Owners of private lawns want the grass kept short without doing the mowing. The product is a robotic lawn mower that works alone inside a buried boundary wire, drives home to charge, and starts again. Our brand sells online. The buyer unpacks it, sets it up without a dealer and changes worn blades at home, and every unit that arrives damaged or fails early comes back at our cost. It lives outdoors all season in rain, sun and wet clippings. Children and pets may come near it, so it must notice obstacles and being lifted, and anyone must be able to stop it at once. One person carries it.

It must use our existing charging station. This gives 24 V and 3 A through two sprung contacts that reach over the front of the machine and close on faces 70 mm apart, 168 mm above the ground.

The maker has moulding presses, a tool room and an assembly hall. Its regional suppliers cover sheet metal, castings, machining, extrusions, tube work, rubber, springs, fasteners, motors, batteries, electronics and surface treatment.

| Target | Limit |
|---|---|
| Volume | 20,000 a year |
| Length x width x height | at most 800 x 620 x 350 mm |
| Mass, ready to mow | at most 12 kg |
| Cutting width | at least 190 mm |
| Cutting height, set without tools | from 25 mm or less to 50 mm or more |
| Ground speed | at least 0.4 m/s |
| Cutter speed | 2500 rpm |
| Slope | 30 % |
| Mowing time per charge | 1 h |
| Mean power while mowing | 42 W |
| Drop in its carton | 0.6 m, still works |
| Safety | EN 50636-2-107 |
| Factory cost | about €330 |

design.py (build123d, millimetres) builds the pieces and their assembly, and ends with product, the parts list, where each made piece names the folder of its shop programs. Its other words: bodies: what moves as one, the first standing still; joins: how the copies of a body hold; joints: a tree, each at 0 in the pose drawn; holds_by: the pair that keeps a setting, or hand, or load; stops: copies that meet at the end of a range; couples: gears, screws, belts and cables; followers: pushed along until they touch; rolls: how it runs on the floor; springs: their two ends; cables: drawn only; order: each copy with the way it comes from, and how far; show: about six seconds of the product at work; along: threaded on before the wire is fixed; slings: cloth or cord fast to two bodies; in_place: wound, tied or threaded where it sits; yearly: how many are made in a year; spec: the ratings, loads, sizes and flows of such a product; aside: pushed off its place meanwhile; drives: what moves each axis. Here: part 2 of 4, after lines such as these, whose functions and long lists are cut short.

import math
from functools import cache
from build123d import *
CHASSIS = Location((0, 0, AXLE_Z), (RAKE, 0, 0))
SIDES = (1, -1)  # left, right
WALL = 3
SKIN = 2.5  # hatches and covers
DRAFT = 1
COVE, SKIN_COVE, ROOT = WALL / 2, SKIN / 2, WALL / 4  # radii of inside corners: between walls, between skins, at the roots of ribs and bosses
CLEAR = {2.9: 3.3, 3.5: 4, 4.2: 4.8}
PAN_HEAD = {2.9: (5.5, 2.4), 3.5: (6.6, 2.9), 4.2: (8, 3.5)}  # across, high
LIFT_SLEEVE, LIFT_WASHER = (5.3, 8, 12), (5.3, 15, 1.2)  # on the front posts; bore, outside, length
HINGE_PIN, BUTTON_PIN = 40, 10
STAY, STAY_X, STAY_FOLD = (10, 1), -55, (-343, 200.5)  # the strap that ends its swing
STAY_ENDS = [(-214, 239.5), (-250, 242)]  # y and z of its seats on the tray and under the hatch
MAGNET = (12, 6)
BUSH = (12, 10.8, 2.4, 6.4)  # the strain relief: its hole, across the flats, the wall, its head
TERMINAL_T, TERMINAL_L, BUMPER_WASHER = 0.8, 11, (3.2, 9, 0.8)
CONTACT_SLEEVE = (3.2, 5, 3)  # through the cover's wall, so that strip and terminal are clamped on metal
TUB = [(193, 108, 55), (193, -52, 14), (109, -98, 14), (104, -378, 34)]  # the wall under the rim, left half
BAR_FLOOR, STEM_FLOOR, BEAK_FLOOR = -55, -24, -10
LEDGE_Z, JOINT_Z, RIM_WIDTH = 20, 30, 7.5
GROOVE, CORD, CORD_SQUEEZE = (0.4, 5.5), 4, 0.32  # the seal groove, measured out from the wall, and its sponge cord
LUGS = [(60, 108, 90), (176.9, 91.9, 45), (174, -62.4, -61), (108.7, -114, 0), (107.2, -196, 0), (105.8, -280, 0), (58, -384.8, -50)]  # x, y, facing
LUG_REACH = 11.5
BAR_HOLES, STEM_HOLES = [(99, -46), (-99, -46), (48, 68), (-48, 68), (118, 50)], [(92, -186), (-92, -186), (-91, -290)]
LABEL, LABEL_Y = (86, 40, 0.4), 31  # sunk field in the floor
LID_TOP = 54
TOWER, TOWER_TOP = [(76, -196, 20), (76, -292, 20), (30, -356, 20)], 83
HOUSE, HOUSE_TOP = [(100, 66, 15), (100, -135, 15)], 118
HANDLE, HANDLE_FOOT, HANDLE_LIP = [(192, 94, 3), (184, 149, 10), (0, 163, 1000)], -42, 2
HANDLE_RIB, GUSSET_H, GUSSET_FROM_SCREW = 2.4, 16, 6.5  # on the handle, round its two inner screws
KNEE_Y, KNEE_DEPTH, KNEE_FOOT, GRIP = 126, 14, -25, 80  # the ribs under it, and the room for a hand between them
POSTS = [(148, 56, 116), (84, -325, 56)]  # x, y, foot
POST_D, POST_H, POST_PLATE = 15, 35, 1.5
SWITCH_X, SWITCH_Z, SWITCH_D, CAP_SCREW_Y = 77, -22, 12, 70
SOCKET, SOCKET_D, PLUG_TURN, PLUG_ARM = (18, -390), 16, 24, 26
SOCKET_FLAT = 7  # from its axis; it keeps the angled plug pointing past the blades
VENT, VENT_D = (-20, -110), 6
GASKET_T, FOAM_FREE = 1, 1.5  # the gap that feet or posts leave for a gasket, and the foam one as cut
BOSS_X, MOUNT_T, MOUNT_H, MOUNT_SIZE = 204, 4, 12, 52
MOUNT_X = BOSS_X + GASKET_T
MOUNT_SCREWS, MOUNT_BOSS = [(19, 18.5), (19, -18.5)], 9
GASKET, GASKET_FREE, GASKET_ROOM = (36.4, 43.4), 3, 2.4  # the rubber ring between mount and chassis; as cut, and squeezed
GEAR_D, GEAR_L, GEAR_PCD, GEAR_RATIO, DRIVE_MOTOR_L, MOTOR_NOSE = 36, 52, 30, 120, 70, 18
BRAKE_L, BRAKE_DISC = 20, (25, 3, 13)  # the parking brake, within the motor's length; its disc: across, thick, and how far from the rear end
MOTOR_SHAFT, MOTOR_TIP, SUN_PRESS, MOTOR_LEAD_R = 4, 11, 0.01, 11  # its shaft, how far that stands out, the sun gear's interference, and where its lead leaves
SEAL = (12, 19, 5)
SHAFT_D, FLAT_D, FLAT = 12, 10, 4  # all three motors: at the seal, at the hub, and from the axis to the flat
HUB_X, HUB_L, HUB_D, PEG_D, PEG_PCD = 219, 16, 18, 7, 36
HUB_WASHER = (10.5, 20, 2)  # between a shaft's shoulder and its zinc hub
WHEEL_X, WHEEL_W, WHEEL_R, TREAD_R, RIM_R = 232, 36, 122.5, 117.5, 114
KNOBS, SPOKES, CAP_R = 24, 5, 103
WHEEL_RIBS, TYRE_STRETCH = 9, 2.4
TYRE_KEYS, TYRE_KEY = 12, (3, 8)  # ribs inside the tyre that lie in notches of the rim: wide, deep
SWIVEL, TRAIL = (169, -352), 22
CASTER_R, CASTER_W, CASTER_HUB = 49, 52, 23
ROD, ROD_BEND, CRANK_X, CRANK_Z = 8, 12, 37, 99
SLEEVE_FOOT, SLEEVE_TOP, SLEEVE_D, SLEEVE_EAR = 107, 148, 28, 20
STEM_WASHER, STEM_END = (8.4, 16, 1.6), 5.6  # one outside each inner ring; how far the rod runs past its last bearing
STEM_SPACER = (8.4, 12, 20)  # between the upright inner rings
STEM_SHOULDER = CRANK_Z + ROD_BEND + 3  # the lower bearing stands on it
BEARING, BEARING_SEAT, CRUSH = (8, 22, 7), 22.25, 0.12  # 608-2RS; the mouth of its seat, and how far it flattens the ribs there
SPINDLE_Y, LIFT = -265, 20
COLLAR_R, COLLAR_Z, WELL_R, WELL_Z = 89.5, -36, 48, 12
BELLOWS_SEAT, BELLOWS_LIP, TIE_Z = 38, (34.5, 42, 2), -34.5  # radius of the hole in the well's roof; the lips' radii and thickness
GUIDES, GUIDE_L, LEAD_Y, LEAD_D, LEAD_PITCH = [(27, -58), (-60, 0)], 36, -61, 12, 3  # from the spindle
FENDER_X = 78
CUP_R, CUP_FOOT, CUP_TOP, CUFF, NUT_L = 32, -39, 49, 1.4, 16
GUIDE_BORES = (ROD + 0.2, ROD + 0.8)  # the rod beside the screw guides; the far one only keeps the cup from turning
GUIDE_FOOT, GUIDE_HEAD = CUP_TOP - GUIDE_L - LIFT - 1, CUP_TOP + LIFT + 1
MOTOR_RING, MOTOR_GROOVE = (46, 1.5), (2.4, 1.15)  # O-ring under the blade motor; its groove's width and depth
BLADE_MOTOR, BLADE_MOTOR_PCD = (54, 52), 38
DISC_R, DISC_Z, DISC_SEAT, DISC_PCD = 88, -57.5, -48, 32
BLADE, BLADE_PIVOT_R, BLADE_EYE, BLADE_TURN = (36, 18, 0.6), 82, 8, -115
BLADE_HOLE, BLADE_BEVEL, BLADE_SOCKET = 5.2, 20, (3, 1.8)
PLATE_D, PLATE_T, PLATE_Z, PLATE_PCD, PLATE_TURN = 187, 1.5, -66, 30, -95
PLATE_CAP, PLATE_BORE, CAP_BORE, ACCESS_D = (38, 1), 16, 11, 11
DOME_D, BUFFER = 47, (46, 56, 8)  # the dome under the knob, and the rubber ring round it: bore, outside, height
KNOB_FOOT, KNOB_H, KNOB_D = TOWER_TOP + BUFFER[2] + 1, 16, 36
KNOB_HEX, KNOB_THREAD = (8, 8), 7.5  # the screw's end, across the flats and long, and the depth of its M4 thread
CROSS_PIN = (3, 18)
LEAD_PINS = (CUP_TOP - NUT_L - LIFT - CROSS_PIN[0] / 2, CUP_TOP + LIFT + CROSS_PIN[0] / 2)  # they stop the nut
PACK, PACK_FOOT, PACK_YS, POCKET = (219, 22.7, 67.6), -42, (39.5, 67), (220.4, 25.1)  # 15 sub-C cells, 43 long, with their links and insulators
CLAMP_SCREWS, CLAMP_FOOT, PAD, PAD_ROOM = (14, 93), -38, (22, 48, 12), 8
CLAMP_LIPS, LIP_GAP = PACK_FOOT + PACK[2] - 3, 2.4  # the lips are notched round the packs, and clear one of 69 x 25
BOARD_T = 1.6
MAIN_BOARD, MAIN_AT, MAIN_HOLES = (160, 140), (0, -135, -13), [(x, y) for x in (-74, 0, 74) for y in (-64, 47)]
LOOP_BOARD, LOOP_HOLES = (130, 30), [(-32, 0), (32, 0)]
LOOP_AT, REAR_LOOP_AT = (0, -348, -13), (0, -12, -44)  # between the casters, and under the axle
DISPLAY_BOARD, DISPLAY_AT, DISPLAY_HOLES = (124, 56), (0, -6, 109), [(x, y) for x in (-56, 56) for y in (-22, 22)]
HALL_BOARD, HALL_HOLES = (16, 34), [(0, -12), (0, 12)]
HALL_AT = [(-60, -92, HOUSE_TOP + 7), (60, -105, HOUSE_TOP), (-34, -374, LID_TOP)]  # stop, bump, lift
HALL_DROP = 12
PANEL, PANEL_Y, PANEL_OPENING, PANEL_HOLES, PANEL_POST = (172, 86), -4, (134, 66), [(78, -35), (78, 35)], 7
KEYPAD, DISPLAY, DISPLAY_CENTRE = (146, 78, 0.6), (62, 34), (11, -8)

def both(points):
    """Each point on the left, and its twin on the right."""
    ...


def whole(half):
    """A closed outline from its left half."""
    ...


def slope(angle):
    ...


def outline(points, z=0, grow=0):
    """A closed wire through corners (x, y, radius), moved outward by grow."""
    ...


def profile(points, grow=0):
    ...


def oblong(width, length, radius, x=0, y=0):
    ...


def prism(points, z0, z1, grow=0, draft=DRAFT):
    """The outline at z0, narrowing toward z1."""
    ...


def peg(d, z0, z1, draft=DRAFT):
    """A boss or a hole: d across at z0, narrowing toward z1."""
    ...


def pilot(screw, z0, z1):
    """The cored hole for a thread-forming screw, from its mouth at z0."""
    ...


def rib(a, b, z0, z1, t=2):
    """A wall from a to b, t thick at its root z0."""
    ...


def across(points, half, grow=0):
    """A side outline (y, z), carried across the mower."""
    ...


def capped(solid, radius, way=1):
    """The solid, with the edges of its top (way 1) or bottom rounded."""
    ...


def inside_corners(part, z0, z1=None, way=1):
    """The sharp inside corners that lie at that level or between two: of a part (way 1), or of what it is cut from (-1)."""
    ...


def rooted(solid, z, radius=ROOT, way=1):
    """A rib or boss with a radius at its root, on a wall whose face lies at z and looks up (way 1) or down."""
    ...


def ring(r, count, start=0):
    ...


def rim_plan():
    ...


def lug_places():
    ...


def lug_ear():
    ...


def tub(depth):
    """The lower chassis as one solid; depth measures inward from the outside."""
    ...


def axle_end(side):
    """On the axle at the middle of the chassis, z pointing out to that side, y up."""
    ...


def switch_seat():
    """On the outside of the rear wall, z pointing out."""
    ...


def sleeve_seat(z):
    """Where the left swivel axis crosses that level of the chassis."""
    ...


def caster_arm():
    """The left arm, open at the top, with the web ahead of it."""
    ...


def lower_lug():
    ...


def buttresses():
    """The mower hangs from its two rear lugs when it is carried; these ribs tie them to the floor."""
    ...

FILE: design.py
def motor_seat():
    with BuildPart() as seat:
        add(peg(GASKET[1] + 0.6, BOSS_X - 15, MOUNT_X - GASKET_ROOM))
        with Locations(*both(MOUNT_SCREWS)):
            add(peg(MOUNT_BOSS, BOSS_X - 14, BOSS_X))
        add([rib((1 - MOUNT_SIZE / 2, z), (MOUNT_SIZE / 2 - 1, z), BOSS_X - 13, BOSS_X - 2) for z in (-8, 0, 8)])
        add([rib((0, 0), screw, BOSS_X - 13, BOSS_X - 2, 5) for screw in both(MOUNT_SCREWS)])
    return seat.part


def board_holes(at, holes):
    return [(at[0] + x, at[1] + y, at[2]) for x, y in holes]


def board_bosses():
    return board_holes(MAIN_AT, MAIN_HOLES) + board_holes(LOOP_AT, LOOP_HOLES) + board_holes(REAR_LOOP_AT, LOOP_HOLES)


def guide_places():
    return [(x, SPINDLE_Y + y) for x, y in GUIDES]


def floor_holes():
    """Blind holes for accessories."""
    return [*((*p, BAR_FLOOR) for p in BAR_HOLES), *((*p, STEM_FLOOR) for p in STEM_HOLES)]


def battery_pockets():
    bar = BAR_FLOOR + WALL - 1
    front, back = PACK_YS[0] - POCKET[1] / 2, PACK_YS[1] + POCKET[1] / 2
    middle = (front + back) / 2
    pocket = oblong(POCKET[0], back - front, 2, 0, middle)
    root = PACK_FOOT - PACK[1] / 2 * (math.sqrt(2) - 1)  # a V in each rib centres a pack of any thickness
    notches = [across([(y, root), (y + 12, root + 12), (y - 12, root + 12)], 100) for y in PACK_YS]
    with BuildPart() as pockets:
        add(prism(pocket, bar, -20, 2.4, 0.6) - prism(pocket, bar - 1, 0, 0, -0.6))
        add([rib((x, front - 1), (x, back + 1), bar, PACK_FOOT + 5) - notches for x in (-88, -22, 22, 88)] + [rib((-POCKET[0] / 2 - 1, middle), (POCKET[0] / 2 + 1, middle), bar, -21, 2.4)])
        fillet(inside_corners(pockets.part, bar, -21).filter_by(lambda edge: abs((edge % 0.5).Z) > 0.9), COVE)
    return rooted(pockets.part, bar + 1, SKIN_COVE)


def floor_fittings():
    """What stands on the floor of the lower chassis."""
    bar, stem = BAR_FLOOR + WALL, STEM_FLOOR + WALL
    with BuildPart() as fittings:
        with Locations((0, SPINDLE_Y)):  # well for the bellows
            add(rooted(capped(peg(2 * (WELL_R + WALL), stem - 1, WELL_Z + WALL), COVE + WALL), stem, COVE))
        with Locations(*guide_places()):  # feet of the guide rods
            add(rooted(peg(13.8, stem - 1, GUIDE_FOOT), stem, 0.5))
        add([rooted(rib((s * FENDER_X, SPINDLE_Y - 27), (s * FENDER_X, SPINDLE_Y + 27), stem - 1, LEDGE_Z, 2.4), stem, SKIN_COVE) for s in SIDES])  # keep the wires off the cutter
        with Locations(*floor_holes(), (SWITCH_X, CAP_SCREW_Y, BAR_FLOOR)):
            add(rooted(peg(7.6, WALL - 1, 10.5), WALL, 0.5))
        add(battery_pockets())
        with Locations(*((0, y) for y in CLAMP_SCREWS)):
            add(rooted(peg(8.6, bar - 1, CLAMP_FOOT), bar))
    return fittings.part


def lower_holes():
    with BuildPart() as holes:
        with Locations((0, SPINDLE_Y)):
            add([rooted(capped(peg(2 * WELL_R, STEM_FLOOR, WELL_Z), COVE), STEM_FLOOR, COVE + WALL), peg(2 * BELLOWS_SEAT, WELL_Z - 1, WELL_Z + WALL, 0)])
        add(prism(oblong(*LABEL[:2], 2, 0, LABEL_Y), BAR_FLOOR, BAR_FLOOR + LABEL[2], draft=10))
        with Locations(*(place * Pos(LUG_REACH, 0) for place in lug_places())):
            add(pilot(4.2, JOINT_Z, 15.5))
        with Locations(*map(axle_end, SIDES)):
            add(peg(GEAR_D + 0.6, BOSS_X, BOSS_X - 18, 0.6))  # the gearbox is the drive's pilot
            with Locations(*both(MOUNT_SCREWS)):
                add(pilot(4.2, BOSS_X, BOSS_X - 12))
        with Locations(*guide_places()):
            add(peg(ROD + 0.2, GUIDE_FOOT, STEM_FLOOR + WALL, 0.6))
        with Locations(*floor_holes()):
            add(pilot(4.2, -1, 8.5))
        with Locations((SWITCH_X, CAP_SCREW_Y, BAR_FLOOR)):
            add(pilot(3.5, -1, 8.5))
        with Locations(*board_bosses()):
            add(pilot(2.9, 0, -8.6))
        with Locations(*((0, y) for y in CLAMP_SCREWS)):
            add(pilot(4.2, CLAMP_FOOT, BAR_FLOOR + WALL))
        with Locations(SOCKET):
            add(flatted(SOCKET_D + 0.2, SOCKET_FLAT + 0.1, BEAK_FLOOR - 1, BEAK_FLOOR + WALL + 1))
    return holes.part


def make_lower_chassis(drilled=True):
    arm, lug, seat = caster_arm(), lower_lug(), motor_seat()
    groove = prism(rim_plan(), JOINT_Z + 1, LEDGE_Z + WALL, GROOVE[1]) - prism(rim_plan(), JOINT_Z + 2, LEDGE_Z, GROOVE[0], -DRAFT)
    with BuildPart() as chassis:
        add(tub(0))
        add(prism(rim_plan(), JOINT_Z, LEDGE_Z, RIM_WIDTH))
        with Locations((0, SPINDLE_Y)):  # collar round the disc
            add(peg(2 * COLLAR_R + 6, STEM_FLOOR + 1, COLLAR_Z, 2) - peg(2 * COLLAR_R, COLLAR_Z, STEM_FLOOR + 1))
        fillet(inside_corners(chassis.part, STEM_FLOOR, LEDGE_Z), COVE)
        add(buttresses())
        fillet(chassis.edges(Select.NEW), ROOT)
        add([*(place * lug for place in lug_places()), *(axle_end(side) * seat for side in SIDES)])
        add([arm, arm.mirror(Plane.YZ)])
        add(capped(groove.solid(), COVE, -1), mode=Mode.SUBTRACT)
        chamfer(chassis.edges(Select.NEW), 0.5)  # lead-in for the tongue
        add(tub(WALL), mode=Mode.SUBTRACT)
        add([Pos(p) * peg(6.3, 0, -20, -DRAFT) & tub(WALL - 1) for p in board_bosses()])
        fillet(chassis.edges(Select.NEW), ROOT)
        add(floor_fittings())
        add(lower_holes(), mode=Mode.SUBTRACT)
        if drilled:
            with Locations(switch_seat()):
                add(peg(SWITCH_D + 0.2, 1, -WALL - 1, 0), mode=Mode.SUBTRACT)
    return chassis.part


@cache
def lid(depth):
    """The upper chassis as one solid; depth measures inward from the outside."""
    foot = JOINT_Z + 1 - 3 * bool(depth)
    with BuildPart() as body:
        add(capped(prism(rim_plan(), foot, LID_TOP - depth, -depth, 3), COVE + WALL - depth))
        for plan, top in ((TOWER, TOWER_TOP), (HOUSE, HOUSE_TOP)):
            add(capped(prism(whole(plan), top - depth, LID_TOP - 8, -depth, -2), COVE + WALL - depth))
        with Locations((0, SPINDLE_Y + LEAD_Y)):  # a closed dome takes the blows of the shell's collar
            add(capped(peg(DOME_D - 2 * depth, TOWER_TOP - WALL - 1, TOWER_TOP + BUFFER[2] - depth, 0.6), COVE))
        x, y, z = HALL_AT[0]  # a dome brings the stop sensor close to the hatch
        add(capped(prism(oblong(HALL_BOARD[0] + 12, HALL_BOARD[1] + 12, 5, x, y), z - depth, HOUSE_TOP - 8, -depth, -2), COVE + WALL - depth))
        x, y, z = POSTS[0]
        with Locations(*both([(x, y)])):
            add(capped(peg(26 - 2 * depth, z - depth, LID_TOP - 8, -7), COVE + WALL - depth))
        for level in (LID_TOP, TOWER_TOP, HOUSE_TOP):
            fillet(inside_corners(body.part, level - depth - 1, level - depth), COVE + depth)
    return body.part


def make_upper_chassis():
    with BuildPart() as cover:
        add(lid(0))
        add(prism(rim_plan(), JOINT_Z, JOINT_Z + WALL, RIM_WIDTH))
        with Locations(*lug_places()):
            add(prism(lug_ear(), JOINT_Z, JOINT_Z + WALL))
        fillet(inside_corners(cover.part, JOINT_Z + WALL), COVE)
        add(lid(WALL), mode=Mode.SUBTRACT)
        add(prism(rim_plan(), JOINT_Z + 1, LEDGE_Z + WALL + (1 - CORD_SQUEEZE) * CORD, GROOVE[1] - 0.4) - prism(rim_plan(), JOINT_Z + 2, LEDGE_Z, GROOVE[0] + 0.6, -DRAFT))  # tongue on the seal
        fillet(inside_corners(cover.part, JOINT_Z), ROOT)
        with Locations(*(place * Pos(LUG_REACH, 0) for place in lug_places())):
            add(peg(CLEAR[4.2], JOINT_Z - 1, JOINT_Z + WALL + 1, 0), mode=Mode.SUBTRACT)
        with Locations(*both(POSTS[1:])):
            add(peg(POST_D, 0, -3, -DRAFT))
        with Locations(*both(POSTS)):  # inserts for the posts
            add(peg(11, -1, -12))
            fillet(cover.edges(Select.NEW), ROOT)
            add(peg(5.95, 0, -9.5, 0.6), mode=Mode.SUBTRACT)
        add([Pos(p) * peg(13.6, TOWER_TOP + WALL, GUIDE_HEAD) & lid(1) for p in guide_places()])  # heads of the guide rods
        with Locations(*guide_places()):
            add([peg(ROD + 0.3, GUIDE_HEAD, TOWER_TOP - WALL, 0.6), peg(ROD + 2, GUIDE_HEAD, GUIDE_HEAD + 1, 45)], mode=Mode.SUBTRACT)
        with Locations((0, SPINDLE_Y + LEAD_Y)):  # neck of the height screw
            add([peg(18, KNOB_FOOT - 2, KNOB_FOOT), rooted(peg(16, KNOB_FOOT - 2, TOWER_TOP - WALL), TOWER_TOP + BUFFER[2] - WALL, ROOT, -1)])
            add([peg(10.3, TOWER_TOP - 5, KNOB_FOOT, 0), peg(13.3, KNOB_FOOT, KNOB_FOOT - 2.7, 0)], mode=Mode.SUBTRACT)
        add(prism(oblong(*PANEL_OPENING, 5, 0, PANEL_Y), HOUSE_TOP + 1, HOUSE_TOP - WALL - 1), mode=Mode.SUBTRACT)
        with Locations(*((x, PANEL_Y + y) for x, y in both(PANEL_HOLES))):
            add([rooted(peg(7.4, HOUSE_TOP - 1, HOUSE_TOP - 10), HOUSE_TOP - WALL, ROOT, -1), peg(PANEL_POST, HOUSE_TOP - 1, HOUSE_TOP + GASKET_T)])  # the panel is screwed down on these, not on its gasket
            add(pilot(3.5, HOUSE_TOP + GASKET_T, HOUSE_TOP - 8), mode=Mode.SUBTRACT)
        with Locations(*((x + i, y + j, z) for x, y, z in HALL_AT for i, j in HALL_HOLES)):
            add(rooted(peg(6.4, -1, BOARD_T - HALL_DROP), -WALL, ROOT, -1))
            add(pilot(2.9, BOARD_T - HALL_DROP, -2), mode=Mode.SUBTRACT)
        with Locations(VENT):
            add(peg(VENT_D - 0.1, HOUSE_TOP + 1, HOUSE_TOP - WALL - 1, 0), mode=Mode.SUBTRACT)
    return cover.part


def make_buffer_ring():
    """Stretched over the dome of the upper chassis."""
    with BuildPart() as buffer:
        with BuildSketch():
            Circle(BUFFER[1] / 2)
            Circle(BUFFER[0] / 2, mode=Mode.SUBTRACT)
        extrude(amount=BUFFER[2])
    return buffer.part


def make_rim_seal():
    path = outline(rim_plan(), LEDGE_Z + WALL + CORD / 2, sum(GROOVE) / 2)
    with BuildPart() as seal:
        with BuildSketch(Plane(path @ 0, z_dir=path % 0)):
            Circle(CORD / 2)
        sweep(path=path)
    return seal.part


def handle_ribs(top):
    """Knees under the deck and gussets on it lead the hand's pull from the apron to the two inner screws."""
    (x, y, _), deck, tail = LUGS[0], top - WALL, HANDLE[-1][1]
    inner, outer, behind = x - GUSSET_FROM_SCREW, x + GUSSET_FROM_SCREW, y + LUG_REACH + GUSSET_FROM_SCREW
    gusset = across([(y + 2.5, top - 1), (y + 3, top + GUSSET_H), (behind + HANDLE_RIB, top + GUSSET_H), (tail - 9, top - 1)], 100)
    knee = across([(KNEE_Y, top), (KNEE_Y + 0.5, deck - KNEE_DEPTH), (tail - 6, KNEE_FOOT), (tail, KNEE_FOOT), (tail, top)], 100)
    knee &= prism(whole(HANDLE), HANDLE_FOOT, top, -WALL / 2)
    gussets = [rib((at, y), (at, tail), top - 1, top + GUSSET_H + 1, HANDLE_RIB) & gusset for at in (inner, outer)]
    knees = [rib((at, y), (at, tail), top - 1, KNEE_FOOT, HANDLE_RIB) & knee for at in (GRIP / 2, inner, outer)]
    with BuildPart() as ribs:
        add([*gussets, rib((inner, behind), (outer, behind), top - 1, top + GUSSET_H, HANDLE_RIB)])
        add([*knees, rib((-outer, KNEE_Y + 4), (outer, KNEE_Y + 4), top - 1, deck - KNEE_DEPTH, HANDLE_RIB)])
        mirror(about=Plane.YZ)
    return ribs.part


def make_rear_handle():
    """An apron behind the chassis, to carry the mower by; it shares the four rear screws of the rim."""
    top, plan = JOINT_Z + 2 * WALL, whole(HANDLE)
    with BuildPart() as handle:
        add(capped(prism(plan, HANDLE_FOOT, top), 2.5))
        add(prism(plan, HANDLE_FOOT, HANDLE_FOOT + WALL, HANDLE_LIP))
        add(prism(plan, HANDLE_FOOT - 1, top - WALL, -WALL), mode=Mode.SUBTRACT)
        add(prism(oblong(420, 40, 0, 0, 100), top - WALL, HANDLE_FOOT - 1, draft=-3), mode=Mode.SUBTRACT)
        fillet(inside_corners(handle.part, top - WALL).filter_by(lambda edge: edge.length > WALL + 1), COVE)
        add([rib((x, 134), (x, 160 - abs(x) * 0.075), top - 1, 0) for x in (-150, -92, 92, 150)])
        add(handle_ribs(top))
        fillet(handle.edges(Select.NEW), ROOT)
        add(prism(rim_plan(), top - WALL - 1, top + 1, 1.5, 0), mode=Mode.SUBTRACT)
        with Locations(*(place * Pos(LUG_REACH, 0) for place in lug_places()[:4])):
            add(peg(CLEAR[4.2], top - WALL - 1, top + 1, 0), mode=Mode.SUBTRACT)
    return handle.part


def make_switch_cap():
    """A rubber strap that is screwed under the chassis and covers the main switch, which is pressed through it."""
    foot, back = BAR_FLOOR - SKIN, TUB[0][1]
    with BuildPart() as cap:
        add(prism(oblong(16, back - CAP_SCREW_Y + 12, 7.5, SWITCH_X, (back + CAP_SCREW_Y - 4) / 2), foot, BAR_FLOOR, draft=0))
        add(prism([(SWITCH_X + s * 13, y, *r) for s, y, *r in ((1, back - 0.5), (1, back + 11, 5), (-1, back + 11, 5), (-1, back - 0.5))], foot, SWITCH_Z + 14, draft=0))
        add(prism(oblong(21, 17, 2.5, SWITCH_X, back), BAR_FLOOR, SWITCH_Z + 15, draft=0), mode=Mode.SUBTRACT)
        with Locations((SWITCH_X, CAP_SCREW_Y)):
            add(peg(CLEAR[3.5], foot, BAR_FLOOR, 0), mode=Mode.SUBTRACT)
    return cap.part


def clamp_sides():
    """They lean enough for the mould halves to meet on them."""
    return prism(oblong(39, 300, 0), CLAMP_FOOT - 1, LID_TOP, draft=4)


def under_clamp():
    """The room for the packs between its legs."""
    room = prism(oblong(44, PACK_YS[1] - PACK_YS[0] + POCKET[1] + 5.6, 0, 0, sum(PACK_YS) / 2), CLAMP_FOOT - 1, CLAMP_LIPS)
    return capped(room, COVE)


def lip_notches():
    roof = PACK_FOOT + PACK[2] + LIP_GAP
    return [across([(y - 12, roof - 7), (y - 5, roof), (y + 5, roof), (y + 12, roof - 7)], 22) for y in PACK_YS]


def make_battery_clamp():
    foot, top, middle, span = CLAMP_FOOT, PACK_FOOT + PACK[2] + PAD_ROOM + WALL, sum(PACK_YS) / 2, PACK_YS[1] - PACK_YS[0] + POCKET[1]
    with BuildPart() as clamp:
        add(prism(oblong(44, span + 11, 0, 0, middle), foot, top) & clamp_sides())
        fillet(clamp.edges().group_by(Axis.Z)[-1], COVE + WALL)
        add(prism(oblong(20, CLAMP_SCREWS[1] - CLAMP_SCREWS[0] + 12, 4, 0, sum(CLAMP_SCREWS) / 2), foot, foot + WALL))
        add(under_clamp(), mode=Mode.SUBTRACT)
        fillet(inside_corners(clamp.part, foot + 1, foot + WALL), COVE)
        add(capped(prism(oblong(PAD[0] + 0.8, PAD[1] + 4, 2, 0, middle), CLAMP_LIPS, top - WALL), COVE), mode=Mode.SUBTRACT)  # the pad lies between two lips, which stop the packs in a fall
        add(lip_notches(), mode=Mode.SUBTRACT)
        with Locations(*((0, y) for y in CLAMP_SCREWS)):
            add(peg(CLEAR[4.2], foot - 1, foot + WALL + 1, 0), mode=Mode.SUBTRACT)
    return clamp.part


def make_battery_pad():
    """Foam, of which the clamp squeezes a third."""
    with BuildPart() as pad:
        with BuildSketch():
            RectangleRounded(*PAD[:2], 3)
        extrude(amount=PAD[2])
    return pad.part


def make_keypad_panel():
    with BuildPart() as panel:
        add(prism(oblong(*PANEL, 7), 0, SKIN))
        add(prism(oblong(*DISPLAY, 2, *DISPLAY_CENTRE), -1, SKIN + 1, 1, 0), mode=Mode.SUBTRACT)
        add(prism(oblong(3, 22, 1, -46, 0), -1, SKIN + 1, draft=0), mode=Mode.SUBTRACT)  # slot for the keypad's tail
        with Locations(*both(PANEL_HOLES)):
            add(peg(CLEAR[3.5], -1, SKIN + 1, 0), mode=Mode.SUBTRACT)
        foot = DISPLAY_AT[2] + BOARD_T - HOUSE_TOP - GASKET_T
        with Locations(*((x, y + DISPLAY_AT[1] - PANEL_Y) for x, y in DISPLAY_HOLES)):
            add(peg(6.4, 1, foot))
            add(pilot(2.9, foot, 0.4), mode=Mode.SUBTRACT)
    return panel.part


def make_panel_gasket():
    """Foam that is adhesive on both faces."""
    with BuildPart() as gasket:
        with BuildSketch():
            RectangleRounded(*PANEL, 7)
            RectangleRounded(*PANEL_OPENING, 5, mode=Mode.SUBTRACT)
            with Locations(*both(PANEL_HOLES)):
                Circle(PANEL_POST / 2 + 0.5, mode=Mode.SUBTRACT)
        extrude(amount=FOAM_FREE)
    return gasket.part


def board(size, holes):
    with BuildPart() as bare:
        with BuildSketch():
            RectangleRounded(*size, 2)
            with Locations(*holes):
                Circle(1.6, mode=Mode.SUBTRACT)
        extrude(amount=BOARD_T)
    return bare.part


def make_main_board():
    return board(MAIN_BOARD, MAIN_HOLES)


def make_loop_board():
    return board(LOOP_BOARD, LOOP_HOLES)


def make_display_board():
    return board(DISPLAY_BOARD, DISPLAY_HOLES)


def make_hall_board():
    return board(HALL_BOARD, HALL_HOLES)


def make_stop_board():
    return board(HALL_BOARD, HALL_HOLES)


# ---- Wheel drives; z runs outward along the axle
def make_motor_mount():
    square = oblong(MOUNT_SIZE, MOUNT_SIZE, 5)
    with BuildPart() as mount:
        add(prism(square, 0, MOUNT_H))
        add(prism(square, MOUNT_H + 1, MOUNT_T, -2.2), mode=Mode.SUBTRACT)
        add(peg(SEAL[1] + 4.6, 1, 9.5))
        for x, y in ring(1, 4, 45):
            add(rib((x * 11, y * 11), (x * 19, y * 19), 1, 8))
        add([peg(SEAL[1] + 0.2, 0, 2.8, 0), peg(15, 0, 5, 0), peg(SEAL[1] - 0.1, MOUNT_T, 10, 0), peg(SEAL[1] + 1, 9.5, 9, 45)], mode=Mode.SUBTRACT)  # pilot, and the seat of the lip seal
        with Locations(*both(MOUNT_SCREWS)):  # it is screwed down on these feet, not on its gasket
            add(peg(MOUNT_BOSS - 0.4, 0, -GASKET_T, 0))
            add(peg(CLEAR[4.2], -GASKET_T, MOUNT_T, 0), mode=Mode.SUBTRACT)
        with PolarLocations(GEAR_PCD / 2, 4):
            add(peg(3.4, 0, MOUNT_T, 0), mode=Mode.SUBTRACT)
    return mount.part


def make_motor_gasket():
    with BuildPart() as gasket:
        with BuildSketch():
            Circle(GASKET[1] / 2)
            Circle(GASKET[0] / 2, mode=Mode.SUBTRACT)
        extrude(amount=GASKET_FREE)
    return gasket.part


def flatted(d, flat, z0, z1, draft=0, flats=1):
    """A shaft, or its hole, with one flat or two."""
    width = 2 * flat if flats == 2 else 2 * d
    return peg(d, z0, z1, draft) & prism(oblong(width, 2 * d, 0, flat - width / 2, 0), z0, z1, draft=draft)


def hub_bore(z0, z1):
    """Cored from both ends, so that it is closest in the middle."""
    return [flatted(FLAT_D + 0.1, FLAT + 0.05, (z0 + z1) / 2, end, -0.7, 2) for end in (z0, z1)]


def make_wheel_hub():
    with BuildPart() as hub:
        add([peg(PEG_PCD + 12, 2, 5, 2), peg(HUB_D - 0.1, 3, HUB_L, 0.8), peg(HUB_D, 2, 0, 2)])
        with PolarLocations(PEG_PCD / 2, 3):
            add(peg(PEG_D, 4, 11, 1.5))
            add(peg(3.6, 1, 8.5, 2), mode=Mode.SUBTRACT)
        add([*hub_bore(0, HUB_L), peg(FLAT_D + 0.8, 0, 0.5, 45)], mode=Mode.SUBTRACT)
    return hub.part


def make_wheel():
    """z = 0 lies in the middle of the tread."""
    seat, face, half = HUB_X + 5 - WHEEL_X, HUB_X + HUB_L - SKIN - WHEEL_X, WHEEL_W / 2
    bore = HUB_D / 2 + 0.1
    with BuildPart() as wheel:
        with BuildSketch(Plane.XZ):
            add(profile([(bore + 0.1, seat), (27, seat), (94, 4 - half, 6), (100, 0.5 - half, 4), (RIM_R + 0.6, 0.5 - half, 1), (RIM_R, half - 3), (RIM_R - 2.6, half - 3), (RIM_R - 3.1, 3.5 - half, 1),
                         (101, 3.5 - half, 1), (95, 7 - half, 9), (27, seat + WALL), (bore + 3.2, seat + WALL), (bore + 3, face), (bore, face)]))
        revolve(axis=Axis.Z)
        with PolarLocations(0, WHEEL_RIBS, 180 / WHEEL_RIBS):  # ribs behind the cap
            add(rib((12, 0), (RIM_R - 1.5, 0), -half, face - 1, 2.2) & Solid.revolve(Plane.XZ * profile([(5, seat + 1), (27, seat + 1), (95, 5.5 - half), (100, 2 - half), (120, 2 - half), (120, 20), (5, 20)]), 40, Axis.Z).rotate(Axis.Z, -20))
        with PolarLocations(PEG_PCD / 2, 3):  # sockets for the hub's pegs
            add(peg(PEG_D + 6, seat + 1, face))
            add(peg(PEG_D + 0.3, seat, face + 1), mode=Mode.SUBTRACT)
            with Locations(*((0, s * (PEG_D / 2 + 0.6)) for s in SIDES)):  # crush ribs on the pegs, on the hub and on its flange take up all play
                add(peg(1.6, face - 1, seat + 1, 0))
        with PolarLocations(HUB_D / 2 + 0.55, 6, 30):
            add(peg(1.6, face, seat + 1, 0))
        with PolarLocations(0, 3, 60):
            add(rib((HUB_D / 2 + 2, 0), (PEG_PCD / 2 + 5, 0), seat + 1, seat - CRUSH, 1.6))
        with PolarLocations(RIM_R - 1.5, TYRE_KEYS):  # notches for the tyre's keys
            add(rib((-3, 0), (3, 0), half - 2, half - 3.5 - TYRE_KEY[1], TYRE_KEY[0] + 0.4), mode=Mode.SUBTRACT)
    return wheel.part


def make_tyre():
    """Its bore is 2 % under the rim, onto which it is stretched; its keys carry the torque, and the wheel cap holds its lip."""
    half, bore = WHEEL_W / 2, RIM_R - TYRE_STRETCH
    with BuildPart() as tyre:
        with BuildSketch(Plane.XZ):
            add(profile([(bore + 0.6, -half), (TREAD_R - 1, -half, 2), (TREAD_R, 0), (TREAD_R - 1, half, 4), (CAP_R - 5, half), (CAP_R - 5, half - 3), (bore, half - 3)]))
        revolve(axis=Axis.Z)
        with PolarLocations(0, TYRE_KEYS):
            add(rib((bore - 4, 0), (bore + 1, 0), half - 2, half - 3 - TYRE_KEY[1], TYRE_KEY[0]))
        for way in SIDES:  # two rows of knobs, half a pitch apart
            with PolarLocations(0, KNOBS, (way < 0) * 180 / KNOBS):
                add(prism([(TREAD_R - 2.6, 3.6), (WHEEL_R, 2.6, 1), (WHEEL_R, -2.6, 1), (TREAD_R - 2.6, -3.6)], 0, way * (half - 2.5), draft=2))
    return tyre.part


def make_wheel_cap():
    """z = 0 lies in the middle of the tread."""
    seat, half = HUB_X + HUB_L - SKIN - WHEEL_X, WHEEL_W / 2
    window, wall = [(46, -9, 4), (46, 9, 4), (84, 30, 4), (91, 0, 80), (84, -30, 4)], 2.2
    with BuildPart() as cap:
        with BuildSketch(Plane.XZ):
            add(profile([(HUB_D / 2 + 0.2, seat), (19.5, seat, SKIN_COVE + SKIN), (21, half + 2.5, SKIN_COVE), (34, half + 2.5), (36, half + 0.7), (CAP_R - 6, half), (CAP_R, half), (CAP_R - 0.1, half + 2.4, 1), (37.5, half + 3.2), (35.5, half + 5, 2),
                         (18.7, half + 5, 3), (17.2, seat + SKIN, SKIN_COVE), (HUB_D / 2 + 0.2, seat + SKIN)]))
        revolve(axis=Axis.Z)
        with PolarLocations(0, SPOKES):  # sunk fields between the spokes
            add(capped(prism(window, half + 1.5, half - 8, wall, 8), SKIN_COVE + wall, -1))
        fillet(inside_corners(cap.part, half, half + 1), SKIN_COVE)
        with PolarLocations(0, SPOKES):
            add(capped(prism(window, half + 5, half - 8 + wall, 0.4, 8), SKIN_COVE, -1), mode=Mode.SUBTRACT)
        fillet(cap.edges(Select.NEW), SKIN_COVE + wall)
    return cap.part


# ---- Casters
def bearing_seat(mouth, way):
    """The seat of a pressed bearing, with its lead-in."""
    return [peg(BEARING_SEAT, mouth, mouth + way * BEARING[2], 0.6), peg(BEARING_SEAT + 0.6, mouth, mouth + way * 1.2, 15)]


def crush_ribs(mouth, way):
    """They grip the bearing, however the moulded seat scatters."""
    return [Pos(p) * peg(1.6, mouth + way * (BEARING[2] + 0.5), mouth + way * 1.4, 0) for p in ring(BEARING[1] / 2 - CRUSH + 0.8, 12)]


def stem_path(side):
    """Corners of a stem's middle line, from its top; the swivel axis is z, the floor z = 0."""
    return [(0, 0, SLEEVE_TOP + STEM_END), (0, 0, CRANK_Z), (-side * CRANK_X, 0, CRANK_Z), (-side * CRANK_X, -TRAIL, CASTER_R), (side * (CASTER_HUB + STEM_END), -TRAIL, CASTER_R)]


def stem(side):
    with BuildPart() as rod:
        with BuildLine():
            FilletPolyline(*stem_path(side), radius=ROD_BEND)
        with BuildSketch(Plane(stem_path(side)[0])):
            Circle(ROD / 2)
        sweep()
        chamfer(rod.faces().filter_by(GeomType.PLANE).edges(), 0.5)
    return rod.part


def make_left_stem():
    return stem(1)


def make_right_stem():
    return stem(-1)


def sleeve_flange():
    """The chassis frame at the top of the arm, seen from the swivel axis on the floor."""
    return Pos(-SWIVEL[0], -SWIVEL[1]) * CHASSIS * Pos(*sleeve_seat(JOINT_Z), JOINT_Z)


def make_caster_sleeve():
    """Holds the stem upright in the leaning arm."""
    level, low = sleeve_flange().position.Z, STEM_SHOULDER
    with BuildPart() as sleeve:
        add([peg(SLEEVE_D + 0.3, level + 1.5, SLEEVE_FOOT), peg(SLEEVE_D + 0.3, level + 1.5, SLEEVE_TOP)])
        with Locations(sleeve_flange()):
            add(prism(whole([(0, SLEEVE_EAR + 9, 5), (20, 0, 14), (0, -SLEEVE_EAR - 9, 5)]), 0, WALL, 1, 0))
        with Locations(*((sleeve_flange() * Pos(0, s * SLEEVE_EAR)).position for s in SIDES)):
            add(peg(CLEAR[4.2] + 0.2, -2, 5, 0), mode=Mode.SUBTRACT)
        add([*bearing_seat(low, 1), *bearing_seat(SLEEVE_TOP, -1), peg(BEARING[1] + 1.2, SLEEVE_FOOT, low, 2), peg(20, SLEEVE_TOP, SLEEVE_FOOT)], mode=Mode.SUBTRACT)
        add([*crush_ribs(low, 1), *crush_ribs(SLEEVE_TOP, -1)])
    return sleeve.part

def make_caster_half():
    """Two of these are welded rim to rim; z = 0 is the joint."""
    half, seat = CASTER_W / 2, CASTER_HUB - BEARING[2]
    with BuildPart() as wheel:
        with BuildSketch(Plane.XZ):
            add(profile([(CASTER_R, 0), (CASTER_R - 2, half, 12), (24, half, 3), (19, CASTER_HUB, 3), (BEARING_SEAT / 2 + 0.3, CASTER_HUB), (BEARING_SEAT / 2, CASTER_HUB - 1.2), (BEARING_SEAT / 2 - 0.075, seat),
                         (9.9, seat), (9.6, 0), (12.6, 0), (13.7, CASTER_HUB - SKIN, 1), (19.7, CASTER_HUB - SKIN, 5), (24.7, half - SKIN, 1), (CASTER_R - 4.6, half - SKIN, 9.5), (CASTER_R - 2.8, 0)]))
        revolve(axis=Axis.Z)
        add(crush_ribs(CASTER_HUB, -1))
        with PolarLocations(32, 2, 45):  # pegs and sockets that set the halves to each other
            add([peg(4.8, half - 1, 0), peg(3, 0, -4)])
        with PolarLocations(32, 2, 135):
            add(peg(6.4, half - 1, 0))
            add(peg(3.1, 0, 9), mode=Mode.SUBTRACT)
    return wheel.part


# ---- Cutter; z = 0 is the axle's level in the chassis frame
def make_motor_cup(machined=True):
    with BuildPart() as cup:
        add(peg(2 * CUP_R, CUP_FOOT, CUP_TOP - 1, -0.6))
        (near_x, near_y), (far_x, _) = GUIDES
        add(prism([(36, 62, 35), (near_x + 9, near_y - 8, 8), (-5, LEAD_Y - 14, 11), (far_x - 9, -4, 8), (far_x - 9, 6, 8)], CUP_TOP, CUP_TOP - WALL))
        ribs = [*(((0, 0), end) for end in (*GUIDES, (0, LEAD_Y))), (GUIDES[0], (0, LEAD_Y))]
        add([rib(*ends, CUP_TOP - 1, WELL_Z + WALL + BELLOWS_LIP[2] + LIFT + 1, 2.4) for ends in ribs])
        with Locations(*GUIDES):
            add(peg(13.6, CUP_TOP - 1, CUP_TOP - GUIDE_L, 0.6))
        with Locations((0, LEAD_Y)):
            add(peg(20.5, CUP_TOP - 1, CUP_TOP - NUT_L, 0.6))
        fillet(inside_corners(cup.part, CUP_TOP - WALL), SKIN_COVE)
        fillet(cup.edges().sort_by(Axis.Z)[0], 1)  # it ends under the bellows' cuff
        for place, bore in zip(GUIDES, GUIDE_BORES):
            with Locations(place):
                add([peg(bore, CUP_TOP, 0, 0) if machined else peg(ROD - 0.3, CUP_TOP, 0, 0.6), peg(bore + 1, CUP_TOP, CUP_TOP - 0.6, 45)], mode=Mode.SUBTRACT)
        with Locations((0, LEAD_Y)):
            add(peg(LEAD_D, CUP_TOP, 0, 0) if machined else peg(LEAD_D - LEAD_PITCH - 0.3, CUP_TOP, 0, 0.6), mode=Mode.SUBTRACT)
        add([capped(peg(2 * (CUP_R - SKIN), CUP_FOOT + WALL, CUP_TOP + 1, -0.6), SKIN_COVE, -1), peg(22.2, CUP_FOOT, CUP_FOOT + WALL, 0)], mode=Mode.SUBTRACT)
        with BuildSketch(Plane.XY.offset(CUP_FOOT + WALL)):  # groove for the O-ring under the motor
            Circle(MOTOR_RING[0] / 2 + MOTOR_GROOVE[0])
            Circle(MOTOR_RING[0] / 2, mode=Mode.SUBTRACT)
        extrude(amount=-MOTOR_GROOVE[1], mode=Mode.SUBTRACT)
        with PolarLocations(BLADE_MOTOR_PCD / 2, 3, 90):
            add(peg(4.5, CUP_FOOT, CUP_FOOT + WALL, 0), mode=Mode.SUBTRACT)
    return cup.part


def bellows_line():
    """The inside of the bellows, r and z, from the well's roof down to the cup."""
    (r, _, lip), top, foot = BELLOWS_LIP, WELL_Z - 5, CUP_FOOT + 8.5
    folds = [(r + (10 if k % 2 else 2), top + (foot - top) * k / 8) for k in range(1, 8)]
    return [(r, WELL_Z + WALL + lip), (r, top), *folds, (CUP_R, foot), (CUP_R, CUP_FOOT + 1)]


def make_bellows():
    """Its top snaps into the well's roof like a grommet, and the cup inside it keeps it from coming out.."""
    line, (inner, outer, lip), roof = bellows_line(), BELLOWS_LIP, WELL_Z + WALL
    root, squeeze = BELLOWS_SEAT + 0.3, 0.2
    with BuildPart() as bellows:
        with BuildSketch(Plane.XZ):
            Polygon(*line, *((r + (2.2 if 1 < k < len(line) - 2 else CUFF), z) for k, (r, z) in enumerate(line[::-1])), align=None)
            Polygon((inner, roof + lip), (inner, WELL_Z - lip), (outer, WELL_Z - lip), (outer, WELL_Z + squeeze), (root, WELL_Z + squeeze), (root, roof - squeeze),
                    (outer - 1, roof - squeeze), (outer - 1, roof + 0.6), (root - 1, roof + lip), align=None)
            with Locations(*((CUP_R + CUFF + 0.4, TIE_Z + s * 2.8) for s in SIDES)):  # beads beside the tie
                Rectangle(2.4, 1.4)
        revolve(axis=Axis.Z)
    return bellows.part


def lead_screw_line():
    """r and z, from the tip up."""
    foot, collar, top = LEAD_PINS[0] - 5, TOWER_TOP - WALL - 0.2, KNOB_FOOT + 0.2 + KNOB_H - SKIN
    corner, neck = KNOB_HEX[0] / math.sqrt(3), top - KNOB_HEX[1]
    return [(0, foot), (4.5, foot), (LEAD_D / 2, foot + 1.5), (LEAD_D / 2, collar - 7), (5, collar - 7), (5, collar - 3), (8.5, collar - 3), (8.5, collar), (5, collar),
            (5, neck - 0.4), (corner, neck), (corner, top - 0.6), (corner - 0.6, top), (0, top)]


def make_height_screw():
    top = lead_screw_line()[-1][1]
    with BuildPart() as screw:
        with BuildSketch(Plane.XZ):
            Polygon(*lead_screw_line(), align=None)
        revolve(axis=Axis.Z)
        with BuildSketch(Plane.XY.offset(top)):  # hexagon for the knob
            Circle(LEAD_D)
            RegularPolygon(KNOB_HEX[0] / 2, 6, major_radius=False, mode=Mode.SUBTRACT)
        extrude(amount=-KNOB_HEX[1], mode=Mode.SUBTRACT)
        add([peg(4, top, top - KNOB_THREAD, 0), peg(3.3, top, top - KNOB_THREAD - 2, 0)], mode=Mode.SUBTRACT)
        with Locations(*((0, 0, z) for z in LEAD_PINS)):
            Cylinder(CROSS_PIN[0] / 2, 2 * LEAD_D, rotation=(0, 90, 0), mode=Mode.SUBTRACT)
    return screw.part


def make_height_knob():
    plan = [(*ring(KNOB_D / 2 + (1.5 if k % 2 else -4.5), 12)[k], 4 if k % 2 else 3) for k in range(12)]
    with BuildPart() as knob:
        add(capped(prism(plan, 0, KNOB_H), SKIN_COVE + 2))
        add(prism(plan, -1, KNOB_H - SKIN, -2), mode=Mode.SUBTRACT)
        add(peg(15.6, KNOB_H - 1, 0))
        fillet(inside_corners(knob.part, KNOB_H - SKIN), SKIN_COVE)
        neck = KNOB_H - SKIN - KNOB_HEX[1] + 0.5
        add([peg(10.35, 0, neck, 0.6), peg(11.2, 0, 0.6, 45), prism(ring(KNOB_HEX[0] / math.sqrt(3), 6), neck, KNOB_H - SKIN, 0.15, 0.6), peg(4.5, 0, KNOB_H, 0)], mode=Mode.SUBTRACT)
    return knob.part


def make_disc_hub(tapped=True):
    with BuildPart() as hub:
        add([peg(DISC_PCD + 12, DISC_SEAT, DISC_SEAT + WALL, 2), peg(17, DISC_SEAT + 1, DISC_SEAT + 6, 2), peg(16, DISC_SEAT, DISC_SEAT - 8.5, 1), peg(14.5, DISC_SEAT - 7, PLATE_Z + BEARING[2], 2)])
        with PolarLocations(DISC_PCD / 2, 3):
            add(peg(8.6, DISC_SEAT + 1, DISC_SEAT + 6, 2))
            add(peg(4, DISC_SEAT, DISC_SEAT + 6, 0) if tapped else peg(2.6, DISC_SEAT, DISC_SEAT + 6, -2), mode=Mode.SUBTRACT)
        add([flatted(FLAT_D + 0.1, FLAT + 0.05, DISC_SEAT - 7, DISC_SEAT + 6, -0.7), peg(ROD + 0.1, PLATE_Z + BEARING[2], DISC_SEAT, -1), peg(FLAT_D + 1, DISC_SEAT + 6, DISC_SEAT + 5.5, 45)], mode=Mode.SUBTRACT)
    return hub.part


def make_blade_disc():
    with BuildPart() as disc:
        with BuildSketch(Plane.XZ):
            add(profile([(8.1, DISC_SEAT), (28, DISC_SEAT, 4), (41, DISC_Z + WALL, 4), (DISC_R - 2.6, DISC_Z + WALL, 1), (DISC_R - 2.3, DISC_Z + 7), (DISC_R, DISC_Z + 7), (DISC_R - 0.3, DISC_Z, 1),
                         (40, DISC_Z, 7), (27, DISC_SEAT - WALL, 1), (8.1, DISC_SEAT - WALL)]))
        revolve(axis=Axis.Z)
        with PolarLocations(0, 6):
            add(rib((38, 0), (DISC_R - 2, 0), DISC_Z + 2, DISC_Z + 6.5))
        with PolarLocations(BLADE_PIVOT_R, 3):
            add(peg(10, DISC_Z + 1, DISC_Z + 8))
            add([peg(4.95, DISC_Z, DISC_Z + 6, 0), peg(4.2, DISC_Z, DISC_Z + 8, 0)], mode=Mode.SUBTRACT)
        with PolarLocations(DISC_PCD / 2, 3):
            add(peg(4.5, DISC_SEAT, DISC_SEAT - WALL, 0), mode=Mode.SUBTRACT)
    return disc.part


def make_blade():
    """The pivot is the origin; both long edges are ground."""
    length, width, thick = BLADE
    with BuildPart() as blade:
        with BuildSketch():
            with Locations((length / 2 - BLADE_EYE, 0)):
                Rectangle(length, width)
            Circle(BLADE_HOLE / 2, mode=Mode.SUBTRACT)
        extrude(amount=thick)
        with BuildSketch(Plane.YZ):
            for s in SIDES:
                Polygon(*[(s * width / 2, 0.05), (s * width / 2, 1), (s * (width / 2 - 0.95 / slope(BLADE_BEVEL)), 1)][::s], align=None)
        extrude(amount=length, both=True, mode=Mode.SUBTRACT)
    return blade.part


def blade_screw_line():
    """r and z; z = 0 is the shoulder that seats on the insert."""
    return [(0, -3.5), (4.4, -3.5), (4.8, -3.1), (4.8, -1), (2.5, -1), (2.5, 0), (1.5, 0), (1.5, 1), (2, 1), (2, 5.6), (1.6, 6), (0, 6)]


def make_blade_screw():
    with BuildPart() as screw:
        with BuildSketch(Plane.XZ):
            Polygon(*blade_screw_line(), align=None)
        revolve(axis=Axis.Z)
        with BuildSketch(Plane.XY.offset(-3.5)):
            RegularPolygon(BLADE_SOCKET[0] / 2, 6, major_radius=False)
        extrude(amount=BLADE_SOCKET[1], mode=Mode.SUBTRACT)
    return screw.part


def make_plate_housing():
    top = BEARING[2] + 2
    with BuildPart() as housing:
        add([peg(BEARING[1] + 5, 0, top), peg(PLATE_CAP[0], 0, 2)])
        with PolarLocations(PLATE_PCD / 2, 4):
            add(peg(6.8, 1, top))
            add(pilot(2.9, 0, top), mode=Mode.SUBTRACT)
        add([*bearing_seat(0, 1), peg(19, 0, top, 0)], mode=Mode.SUBTRACT)
        add(crush_ribs(0, 1))
    return housing.part


def make_skid_plate():
    with BuildPart() as plate:
        with BuildSketch():
            Circle(PLATE_D / 2)
            Circle(PLATE_BORE / 2, mode=Mode.SUBTRACT)
            with PolarLocations(PLATE_PCD / 2, 4):
                Circle(CLEAR[2.9] / 2, mode=Mode.SUBTRACT)
            with Locations((BLADE_PIVOT_R, 0)):
                Circle(ACCESS_D / 2, mode=Mode.SUBTRACT)
        extrude(amount=PLATE_T)
    return plate.part


def make_plate_cap():
    with BuildPart() as cap:
        with BuildSketch():
            Circle(PLATE_CAP[0] / 2)
            Circle(CAP_BORE / 2, mode=Mode.SUBTRACT)
            with PolarLocations(PLATE_PCD / 2, 4):
                Circle(CLEAR[2.9] / 2, mode=Mode.SUBTRACT)
        extrude(amount=PLATE_CAP[1])
    return cap.part


# ---- Bought parts
def turned(line):
    """A solid of revolution about z, from its r and z."""
    with BuildPart() as part:
        with BuildSketch(Plane.XZ):
            add(profile(line))
        revolve(axis=Axis.Z)
    return part.part


def screw(line, key):
    """A screw with a socket in the top of its head."""
    with BuildPart() as part:
        add(turned(line))
        with BuildSketch(Plane.XY.offset(line[-1][1])):
            RegularPolygon(key / 2, 6, major_radius=False)
        extrude(amount=-0.55 * line[-1][1], mode=Mode.SUBTRACT)
    return part.part


def tapping_screw(d, length):
    head, high = PAN_HEAD[d]
    return screw([(0, -length), (0.1 * d, -length), (d / 2, 0.8 * d - length), (d / 2, 0), (head / 2, 0), (head / 2, 0.58 * high), (0.32 * head, high), (0, high)], 0.7 * d)


def button_screw(d, length, key):
    return screw([(0, -length), (0.38 * d, -length), (d / 2, 0.12 * d - length), (d / 2, 0), (0.95 * d, 0), (0.95 * d, 0.08 * d), (0.86 * d, 0.22 * d), (0.38 * d, 0.55 * d), (0, 0.55 * d)], key)


def make_housing_screw():
    return tapping_screw(4.2, 16)


def make_short_screw():
    return tapping_screw(3.5, 9.5)


def make_panel_screw():
    return tapping_screw(3.5, 13)


def make_small_screw():
    return tapping_screw(2.9, 9.5)


def make_m3_screw():
    return button_screw(3, 10, 2)


def make_m4_screw():
    return button_screw(4, 8, 2.5)


def make_m5_screw():
    return button_screw(5, 10, 3)


def make_lift_screw():
    return button_screw(5, 20, 3)


def tube(inner, outer, z0, z1):
    return turned([(inner / 2, z0), (outer / 2, z0), (outer / 2, z1), (inner / 2, z1)])


def nut(d, flats, high):
    with BuildPart() as part:
        with BuildSketch():
            RegularPolygon(flats / 2, 6, major_radius=False)
        extrude(amount=high)
        add(turned([(d / 2, 0), (flats / 2, 0), (0.6 * flats, 0.06 * flats), (0.6 * flats, high - 0.06 * flats), (flats / 2, high), (d / 2, high)]), mode=Mode.INTERSECT)
    return part.part


def lock_nut(d, flats, high, overall):
    with BuildPart() as part:
        add(nut(d, flats, high))
        add(turned([(d / 2, high), (0.47 * flats, high), (0.4 * flats, overall), (d / 2, overall)]))
    return part.part


def make_strip_nut():
    return lock_nut(3, 5.5, 2.4, 4)


def make_wheel_nut():
    return lock_nut(8, 13, 6.8, 9.2)


def make_bumper_washer():
    return tube(*BUMPER_WASHER[:2], 0, BUMPER_WASHER[2])


def make_ring_terminal():
    """The wire leaves along x."""
    with BuildPart() as terminal:
        with BuildSketch():
            Circle(3)
            with Locations((3.3, 0)):
                Rectangle(6.6, 2.8)
            Circle(1.6, mode=Mode.SUBTRACT)
        extrude(amount=TERMINAL_T)
        with Locations(Location((0, 0, 1.7), (0, 90, 0))):
            add(tube(1.6, 3.2, 6, TERMINAL_L))
    return terminal.part


def make_strain_relief():
    """Two halves that close on a 6 mm cord and snap into the wall; the head stands on z = 0."""
    hole, flats, wall, head = BUSH
    with BuildPart() as bush:
        add(turned([(0, -9.6), (hole / 2 - 0.9, -9.6), (hole / 2 + 0.5, -wall - 0.1), (hole / 2 - 0.1, -wall - 0.1), (hole / 2 - 0.1, 0), (0, 0)]))
        Box(2 * hole, flats - 0.2, 30, mode=Mode.INTERSECT)
        Box(2 * hole, 0.3, 30, mode=Mode.SUBTRACT)
        add(turned([(0, 0), (7.5, 0), (7.5, head, 0.8), (0, head)]) & prism(oblong(20, flats + 2.4, 0), 0, head, draft=0))
        Cylinder(3, 30, mode=Mode.SUBTRACT)
    return bush.part


def make_hatch_stay():
    """Folded, as it lies under the shut hatch; taut, it is 244 between its eyelets."""
    (width, thick), (y0, z0), (y1, z1), (y, z) = STAY, *STAY_ENDS, STAY_FOLD
    z0, z1 = z0 + thick / 2, z1 - thick / 2
    with BuildPart() as stay:
        with BuildSketch(Plane.YZ):
            with BuildLine():
                FilletPolyline((y0 + 6, z0), (y0 - 6.5, z0), (y0 - 16, z0 - 6.7), (y, z - 3), (y - 2, z + 3), (y1 - 7, z1), (y1 + 6, z1), radius=2.5)
            trace(line_width=thick)
        extrude(amount=width / 2, both=True)
        with Locations(*((0, *end) for end in STAY_ENDS)):
            Cylinder(CLEAR[3.5] / 2, 3 * thick, mode=Mode.SUBTRACT)
    return stay.part


def make_wheel_washer():
    return tube(8.4, 24, 0, 2)


def make_hub_washer():
    return tube(*HUB_WASHER[:2], 0, HUB_WASHER[2])


def make_stem_washer():
    return tube(*STEM_WASHER[:2], 0, STEM_WASHER[2])


def make_stem_spacer():
    return tube(*STEM_SPACER[:2], 0, STEM_SPACER[2])


def make_lift_sleeve():
    return tube(*LIFT_SLEEVE[:2], 0, LIFT_SLEEVE[2])


def make_lift_washer():
    return tube(*LIFT_WASHER[:2], 0, LIFT_WASHER[2])


def make_contact_sleeve():
    return tube(*CONTACT_SLEEVE[:2], 0, CONTACT_SLEEVE[2])


def make_spindle_washer():
    return tube(5.3, 10, 0, 1)


def make_post_washer():
    """A wave washer, which keeps its screw tight as the shell creeps."""
    return tube(5.3, 10, 0, 0.5)


def make_blade_insert():
    return tube(4, 5, -6, 0)


def make_post_insert():
    return tube(5, 6, -8, 0)


def pin(d, length):
    return turned([(0, 0), (0.4 * d, 0), (d / 2, d / 10), (d / 2, length - d / 10), (0.4 * d, length), (0, length)])


def make_guide_rod():
    return pin(ROD, 100)


def make_hinge_pin():
    return pin(3, HINGE_PIN)


def make_button_pin():
    return pin(3, BUTTON_PIN)


def make_cross_pin():
    """A slotted spring pin, as it sits in its hole."""
    d, length = CROSS_PIN
    with BuildPart() as part:
        add(pin(d, length))
        add([peg(0.6 * d, 0, length, 0), prism(oblong(d, 0.12 * d, 0, d / 2), 0, length, draft=0)], mode=Mode.SUBTRACT)
    return part.part


def make_magnet():
    return turned([(0, 0), (MAGNET[0] / 2, 0, 0.3), (MAGNET[0] / 2, MAGNET[1], 0.3), (0, MAGNET[1])])


def make_bearing_inner_ring():
    return tube(BEARING[0], 12.5, 0, BEARING[2])


def make_bearing_outer_ring():
    return turned([(6.3, 0.3), (9.5, 0.3), (9.5, 0), (BEARING[1] / 2, 0), (BEARING[1] / 2, BEARING[2]), (9.5, BEARING[2]), (9.5, BEARING[2] - 0.3), (6.3, BEARING[2] - 0.3)])


def make_axle_cap():
    """Push-on cap for an 8 rod, with its toothed washer."""
    return turned([(ROD / 2, 1.1), (7.3, 0), (8, 0), (8, 4.2, 2.5), (4.5, 6.3, 4), (0, 6.3), (0, 5.9), (4.4, 5.9, 3.6), (7.6, 4, 2.1), (7.6, 0.3), (ROD / 2, 1.4)])


def make_o_ring():
    with BuildPart() as part:
        Torus(6, 1)
    return part.part


def make_motor_ring():
    with BuildPart() as part:
        Torus(sum(MOTOR_RING) / 2, MOTOR_RING[1] / 2)
    return part.part


def make_shaft_seal():
    shaft, outer, wide = SEAL[0] / 2, SEAL[1] / 2, SEAL[2]
    return turned([(shaft + 1, 0), (outer, 0), (outer, wide), (outer - 1, wide), (outer - 1, 1.3), (shaft + 1.5, 1.3), (shaft + 1.7, wide - 0.4), (shaft + 0.9, wide - 0.4), (shaft, 0.75 * wide), (shaft, 0.68 * wide)])


def tie(r):
    with BuildPart() as part:
        add(tube(2 * r, 2 * r + 2.4, -1.8, 1.8))
        with Locations((r + 2.6, 0)):
            Box(4, 6.4, 4)
    return part.part


def make_lower_tie():
    return tie(CUP_R + 0.8 * CUFF)


def make_gearbox():
    """The face is z = 0."""
    r = GEAR_D / 2
    with BuildPart() as case:
        add(turned([(SHAFT_D / 2 + 0.03, 2.5), (SEAL[1] / 2, 2.5), (SEAL[1] / 2, 0), (r, 0, 0.5), (r, -GEAR_L), (MOTOR_NOSE / 2, -GEAR_L), (MOTOR_NOSE / 2, 5 - GEAR_L), (r - 3, 5 - GEAR_L), (r - 3, -18), (SHAFT_D / 2 + 0.03, -18)]))
        with PolarLocations(GEAR_PCD / 2, 4):
            add(peg(3, 0, -8, 0), mode=Mode.SUBTRACT)
    return case.part


def make_gearbox_shaft():
    """With the last planet carrier."""
    seat, end = HUB_X - HUB_WASHER[2] - MOUNT_X, HUB_X + HUB_L - MOUNT_X - 0.5
    with BuildPart() as shaft:
        add(turned([(0, -30), (GEAR_D / 2 - 4, -30), (GEAR_D / 2 - 4, -18.1), (SHAFT_D / 2, -18.1), (SHAFT_D / 2, seat), (4, seat), (4, end + 13), (3.3, end + 13.7), (0, end + 13.7)]))
        add(flatted(FLAT_D, FLAT, seat, end, flats=2))
    return shaft.part


def make_drive_motor():
    """Can, windings, Hall sensors and, at the rear, the parking brake. Its back is open round the shaft, whose end stands on the anvil as the sun gear is pressed on."""
    r, bore, front, back = GEAR_D / 2 - 0.1, MOTOR_SHAFT / 2 + 0.03, -GEAR_L, -GEAR_L - DRIVE_MOTOR_L
    wide, thick, at = BRAKE_DISC
    room, low, high, windings = wide / 2 + 0.5, back + at - 0.1, back + at + thick + 0.1, back + BRAKE_L + 9
    return turned([(bore, front + 5), (MOTOR_NOSE / 2, front + 5), (MOTOR_NOSE / 2, front), (r, front), (r, back, 1.5), (4, back), (4, back + 2), (bore, back + 2),
                   (bore, low), (room, low), (room, high), (bore, high), (bore, windings), (9.5, windings), (9.5, front - 6), (bore, front - 6)])


def make_drive_rotor():
    """With the disc of the parking brake."""
    r, front, back, tip = MOTOR_SHAFT / 2, -GEAR_L, -GEAR_L - DRIVE_MOTOR_L, MOTOR_TIP - GEAR_L
    wide, thick, at = BRAKE_DISC
    low, high, magnets = back + at, back + at + thick, back + BRAKE_L + 9.1
    return turned([(0, back), (r, back), (r, low), (wide / 2, low), (wide / 2, high), (r, high), (r, magnets), (9, magnets), (9, front - 6.1), (r, front - 6.1), (r, tip - 0.4), (r - 0.4, tip), (0, tip)])


def make_sun_gear():
    """It comes loose with the gearbox, and is pressed on the motor's shaft as far as the floor of its bore."""
    bore, mouth, floor = (MOTOR_SHAFT - SUN_PRESS) / 2, 5.5 - GEAR_L, MOTOR_TIP - GEAR_L
    return turned([(bore, mouth + 0.3), (bore + 0.3, mouth), (4, mouth), (4, -30.3), (0, -30.3), (0, floor), (bore, floor)])


def make_blade_motor():
    """Housing, windings and Hall sensors, in the cutter's frame."""
    r, face, bore = BLADE_MOTOR[0] / 2, CUP_FOOT + WALL, SHAFT_D / 2 + 0.03
    top = face + BLADE_MOTOR[1]
    with BuildPart() as motor:
        add(turned([(bore, face - 2.5), (11, face - 2.5), (11, face), (r, face, 1), (r, top, 3), (0, top), (0, top - 2), (bore, top - 2), (bore, top - 10), (14.5, top - 10), (14.5, face + 9), (bore, face + 9)]))
        with PolarLocations(BLADE_MOTOR_PCD / 2, 3, 90):
            add(peg(4, face, face + 7, 0), mode=Mode.SUBTRACT)
    return motor.part


def make_blade_rotor():
    face, r, seat, end = CUP_FOOT + WALL, SHAFT_D / 2, DISC_SEAT + 6 + HUB_WASHER[2], PLATE_Z + 0.2
    top = face + BLADE_MOTOR[1]
    with BuildPart() as rotor:
        add(turned([(2.5, end), (ROD / 2 - 0.3, end), (ROD / 2, end + 0.3), (ROD / 2, seat), (r, seat), (r, face + 9.1), (14, face + 9.1), (14, top - 10.1), (r, top - 10.1), (r, top - 2.5), (0, top - 2.5), (0, end + 11), (2.5, end + 11)]))
        add(flatted(FLAT_D, FLAT, DISC_SEAT - 6.5, seat))
    return rotor.part


def post_plate():
    return turned([(0, 0), (POST_D / 2 - 0.3, 0), (POST_D / 2 - 0.3, POST_PLATE), (0, POST_PLATE)])


def make_post_foot():
    with BuildPart() as foot:
        add([post_plate(), peg(5, 0, -8, 0)])
    return foot.part


def make_post_rubber():
    return turned([(0, POST_PLATE), (POST_D / 2, POST_PLATE), (POST_D / 2, POST_H - POST_PLATE), (3.9, POST_H - POST_PLATE), (3.9, POST_H - 9), (0, POST_H - 9)])


def make_post_head():
    with BuildPart() as head:
        add([Pos(0, 0, POST_H - POST_PLATE) * post_plate(), peg(7.8, POST_H, POST_H - 9, 0)])
        add(peg(5, POST_H, POST_H - 8, 0), mode=Mode.SUBTRACT)
    return head.part


def make_battery_pack():
    """Three rows of five sub-C cells in a shrunk sleeve."""
    length, thick, high = PACK
    with BuildPart() as pack:
        with BuildSketch(Plane.YZ):
            with Locations(*((0, thick / 2 + k * (high - thick) / 2) for k in range(3))):
                Circle(thick / 2)
            with Locations((0, high / 2)):
                Rectangle(thick - 4, high - thick)
        extrude(amount=length / 2, both=True)
    return pack.part
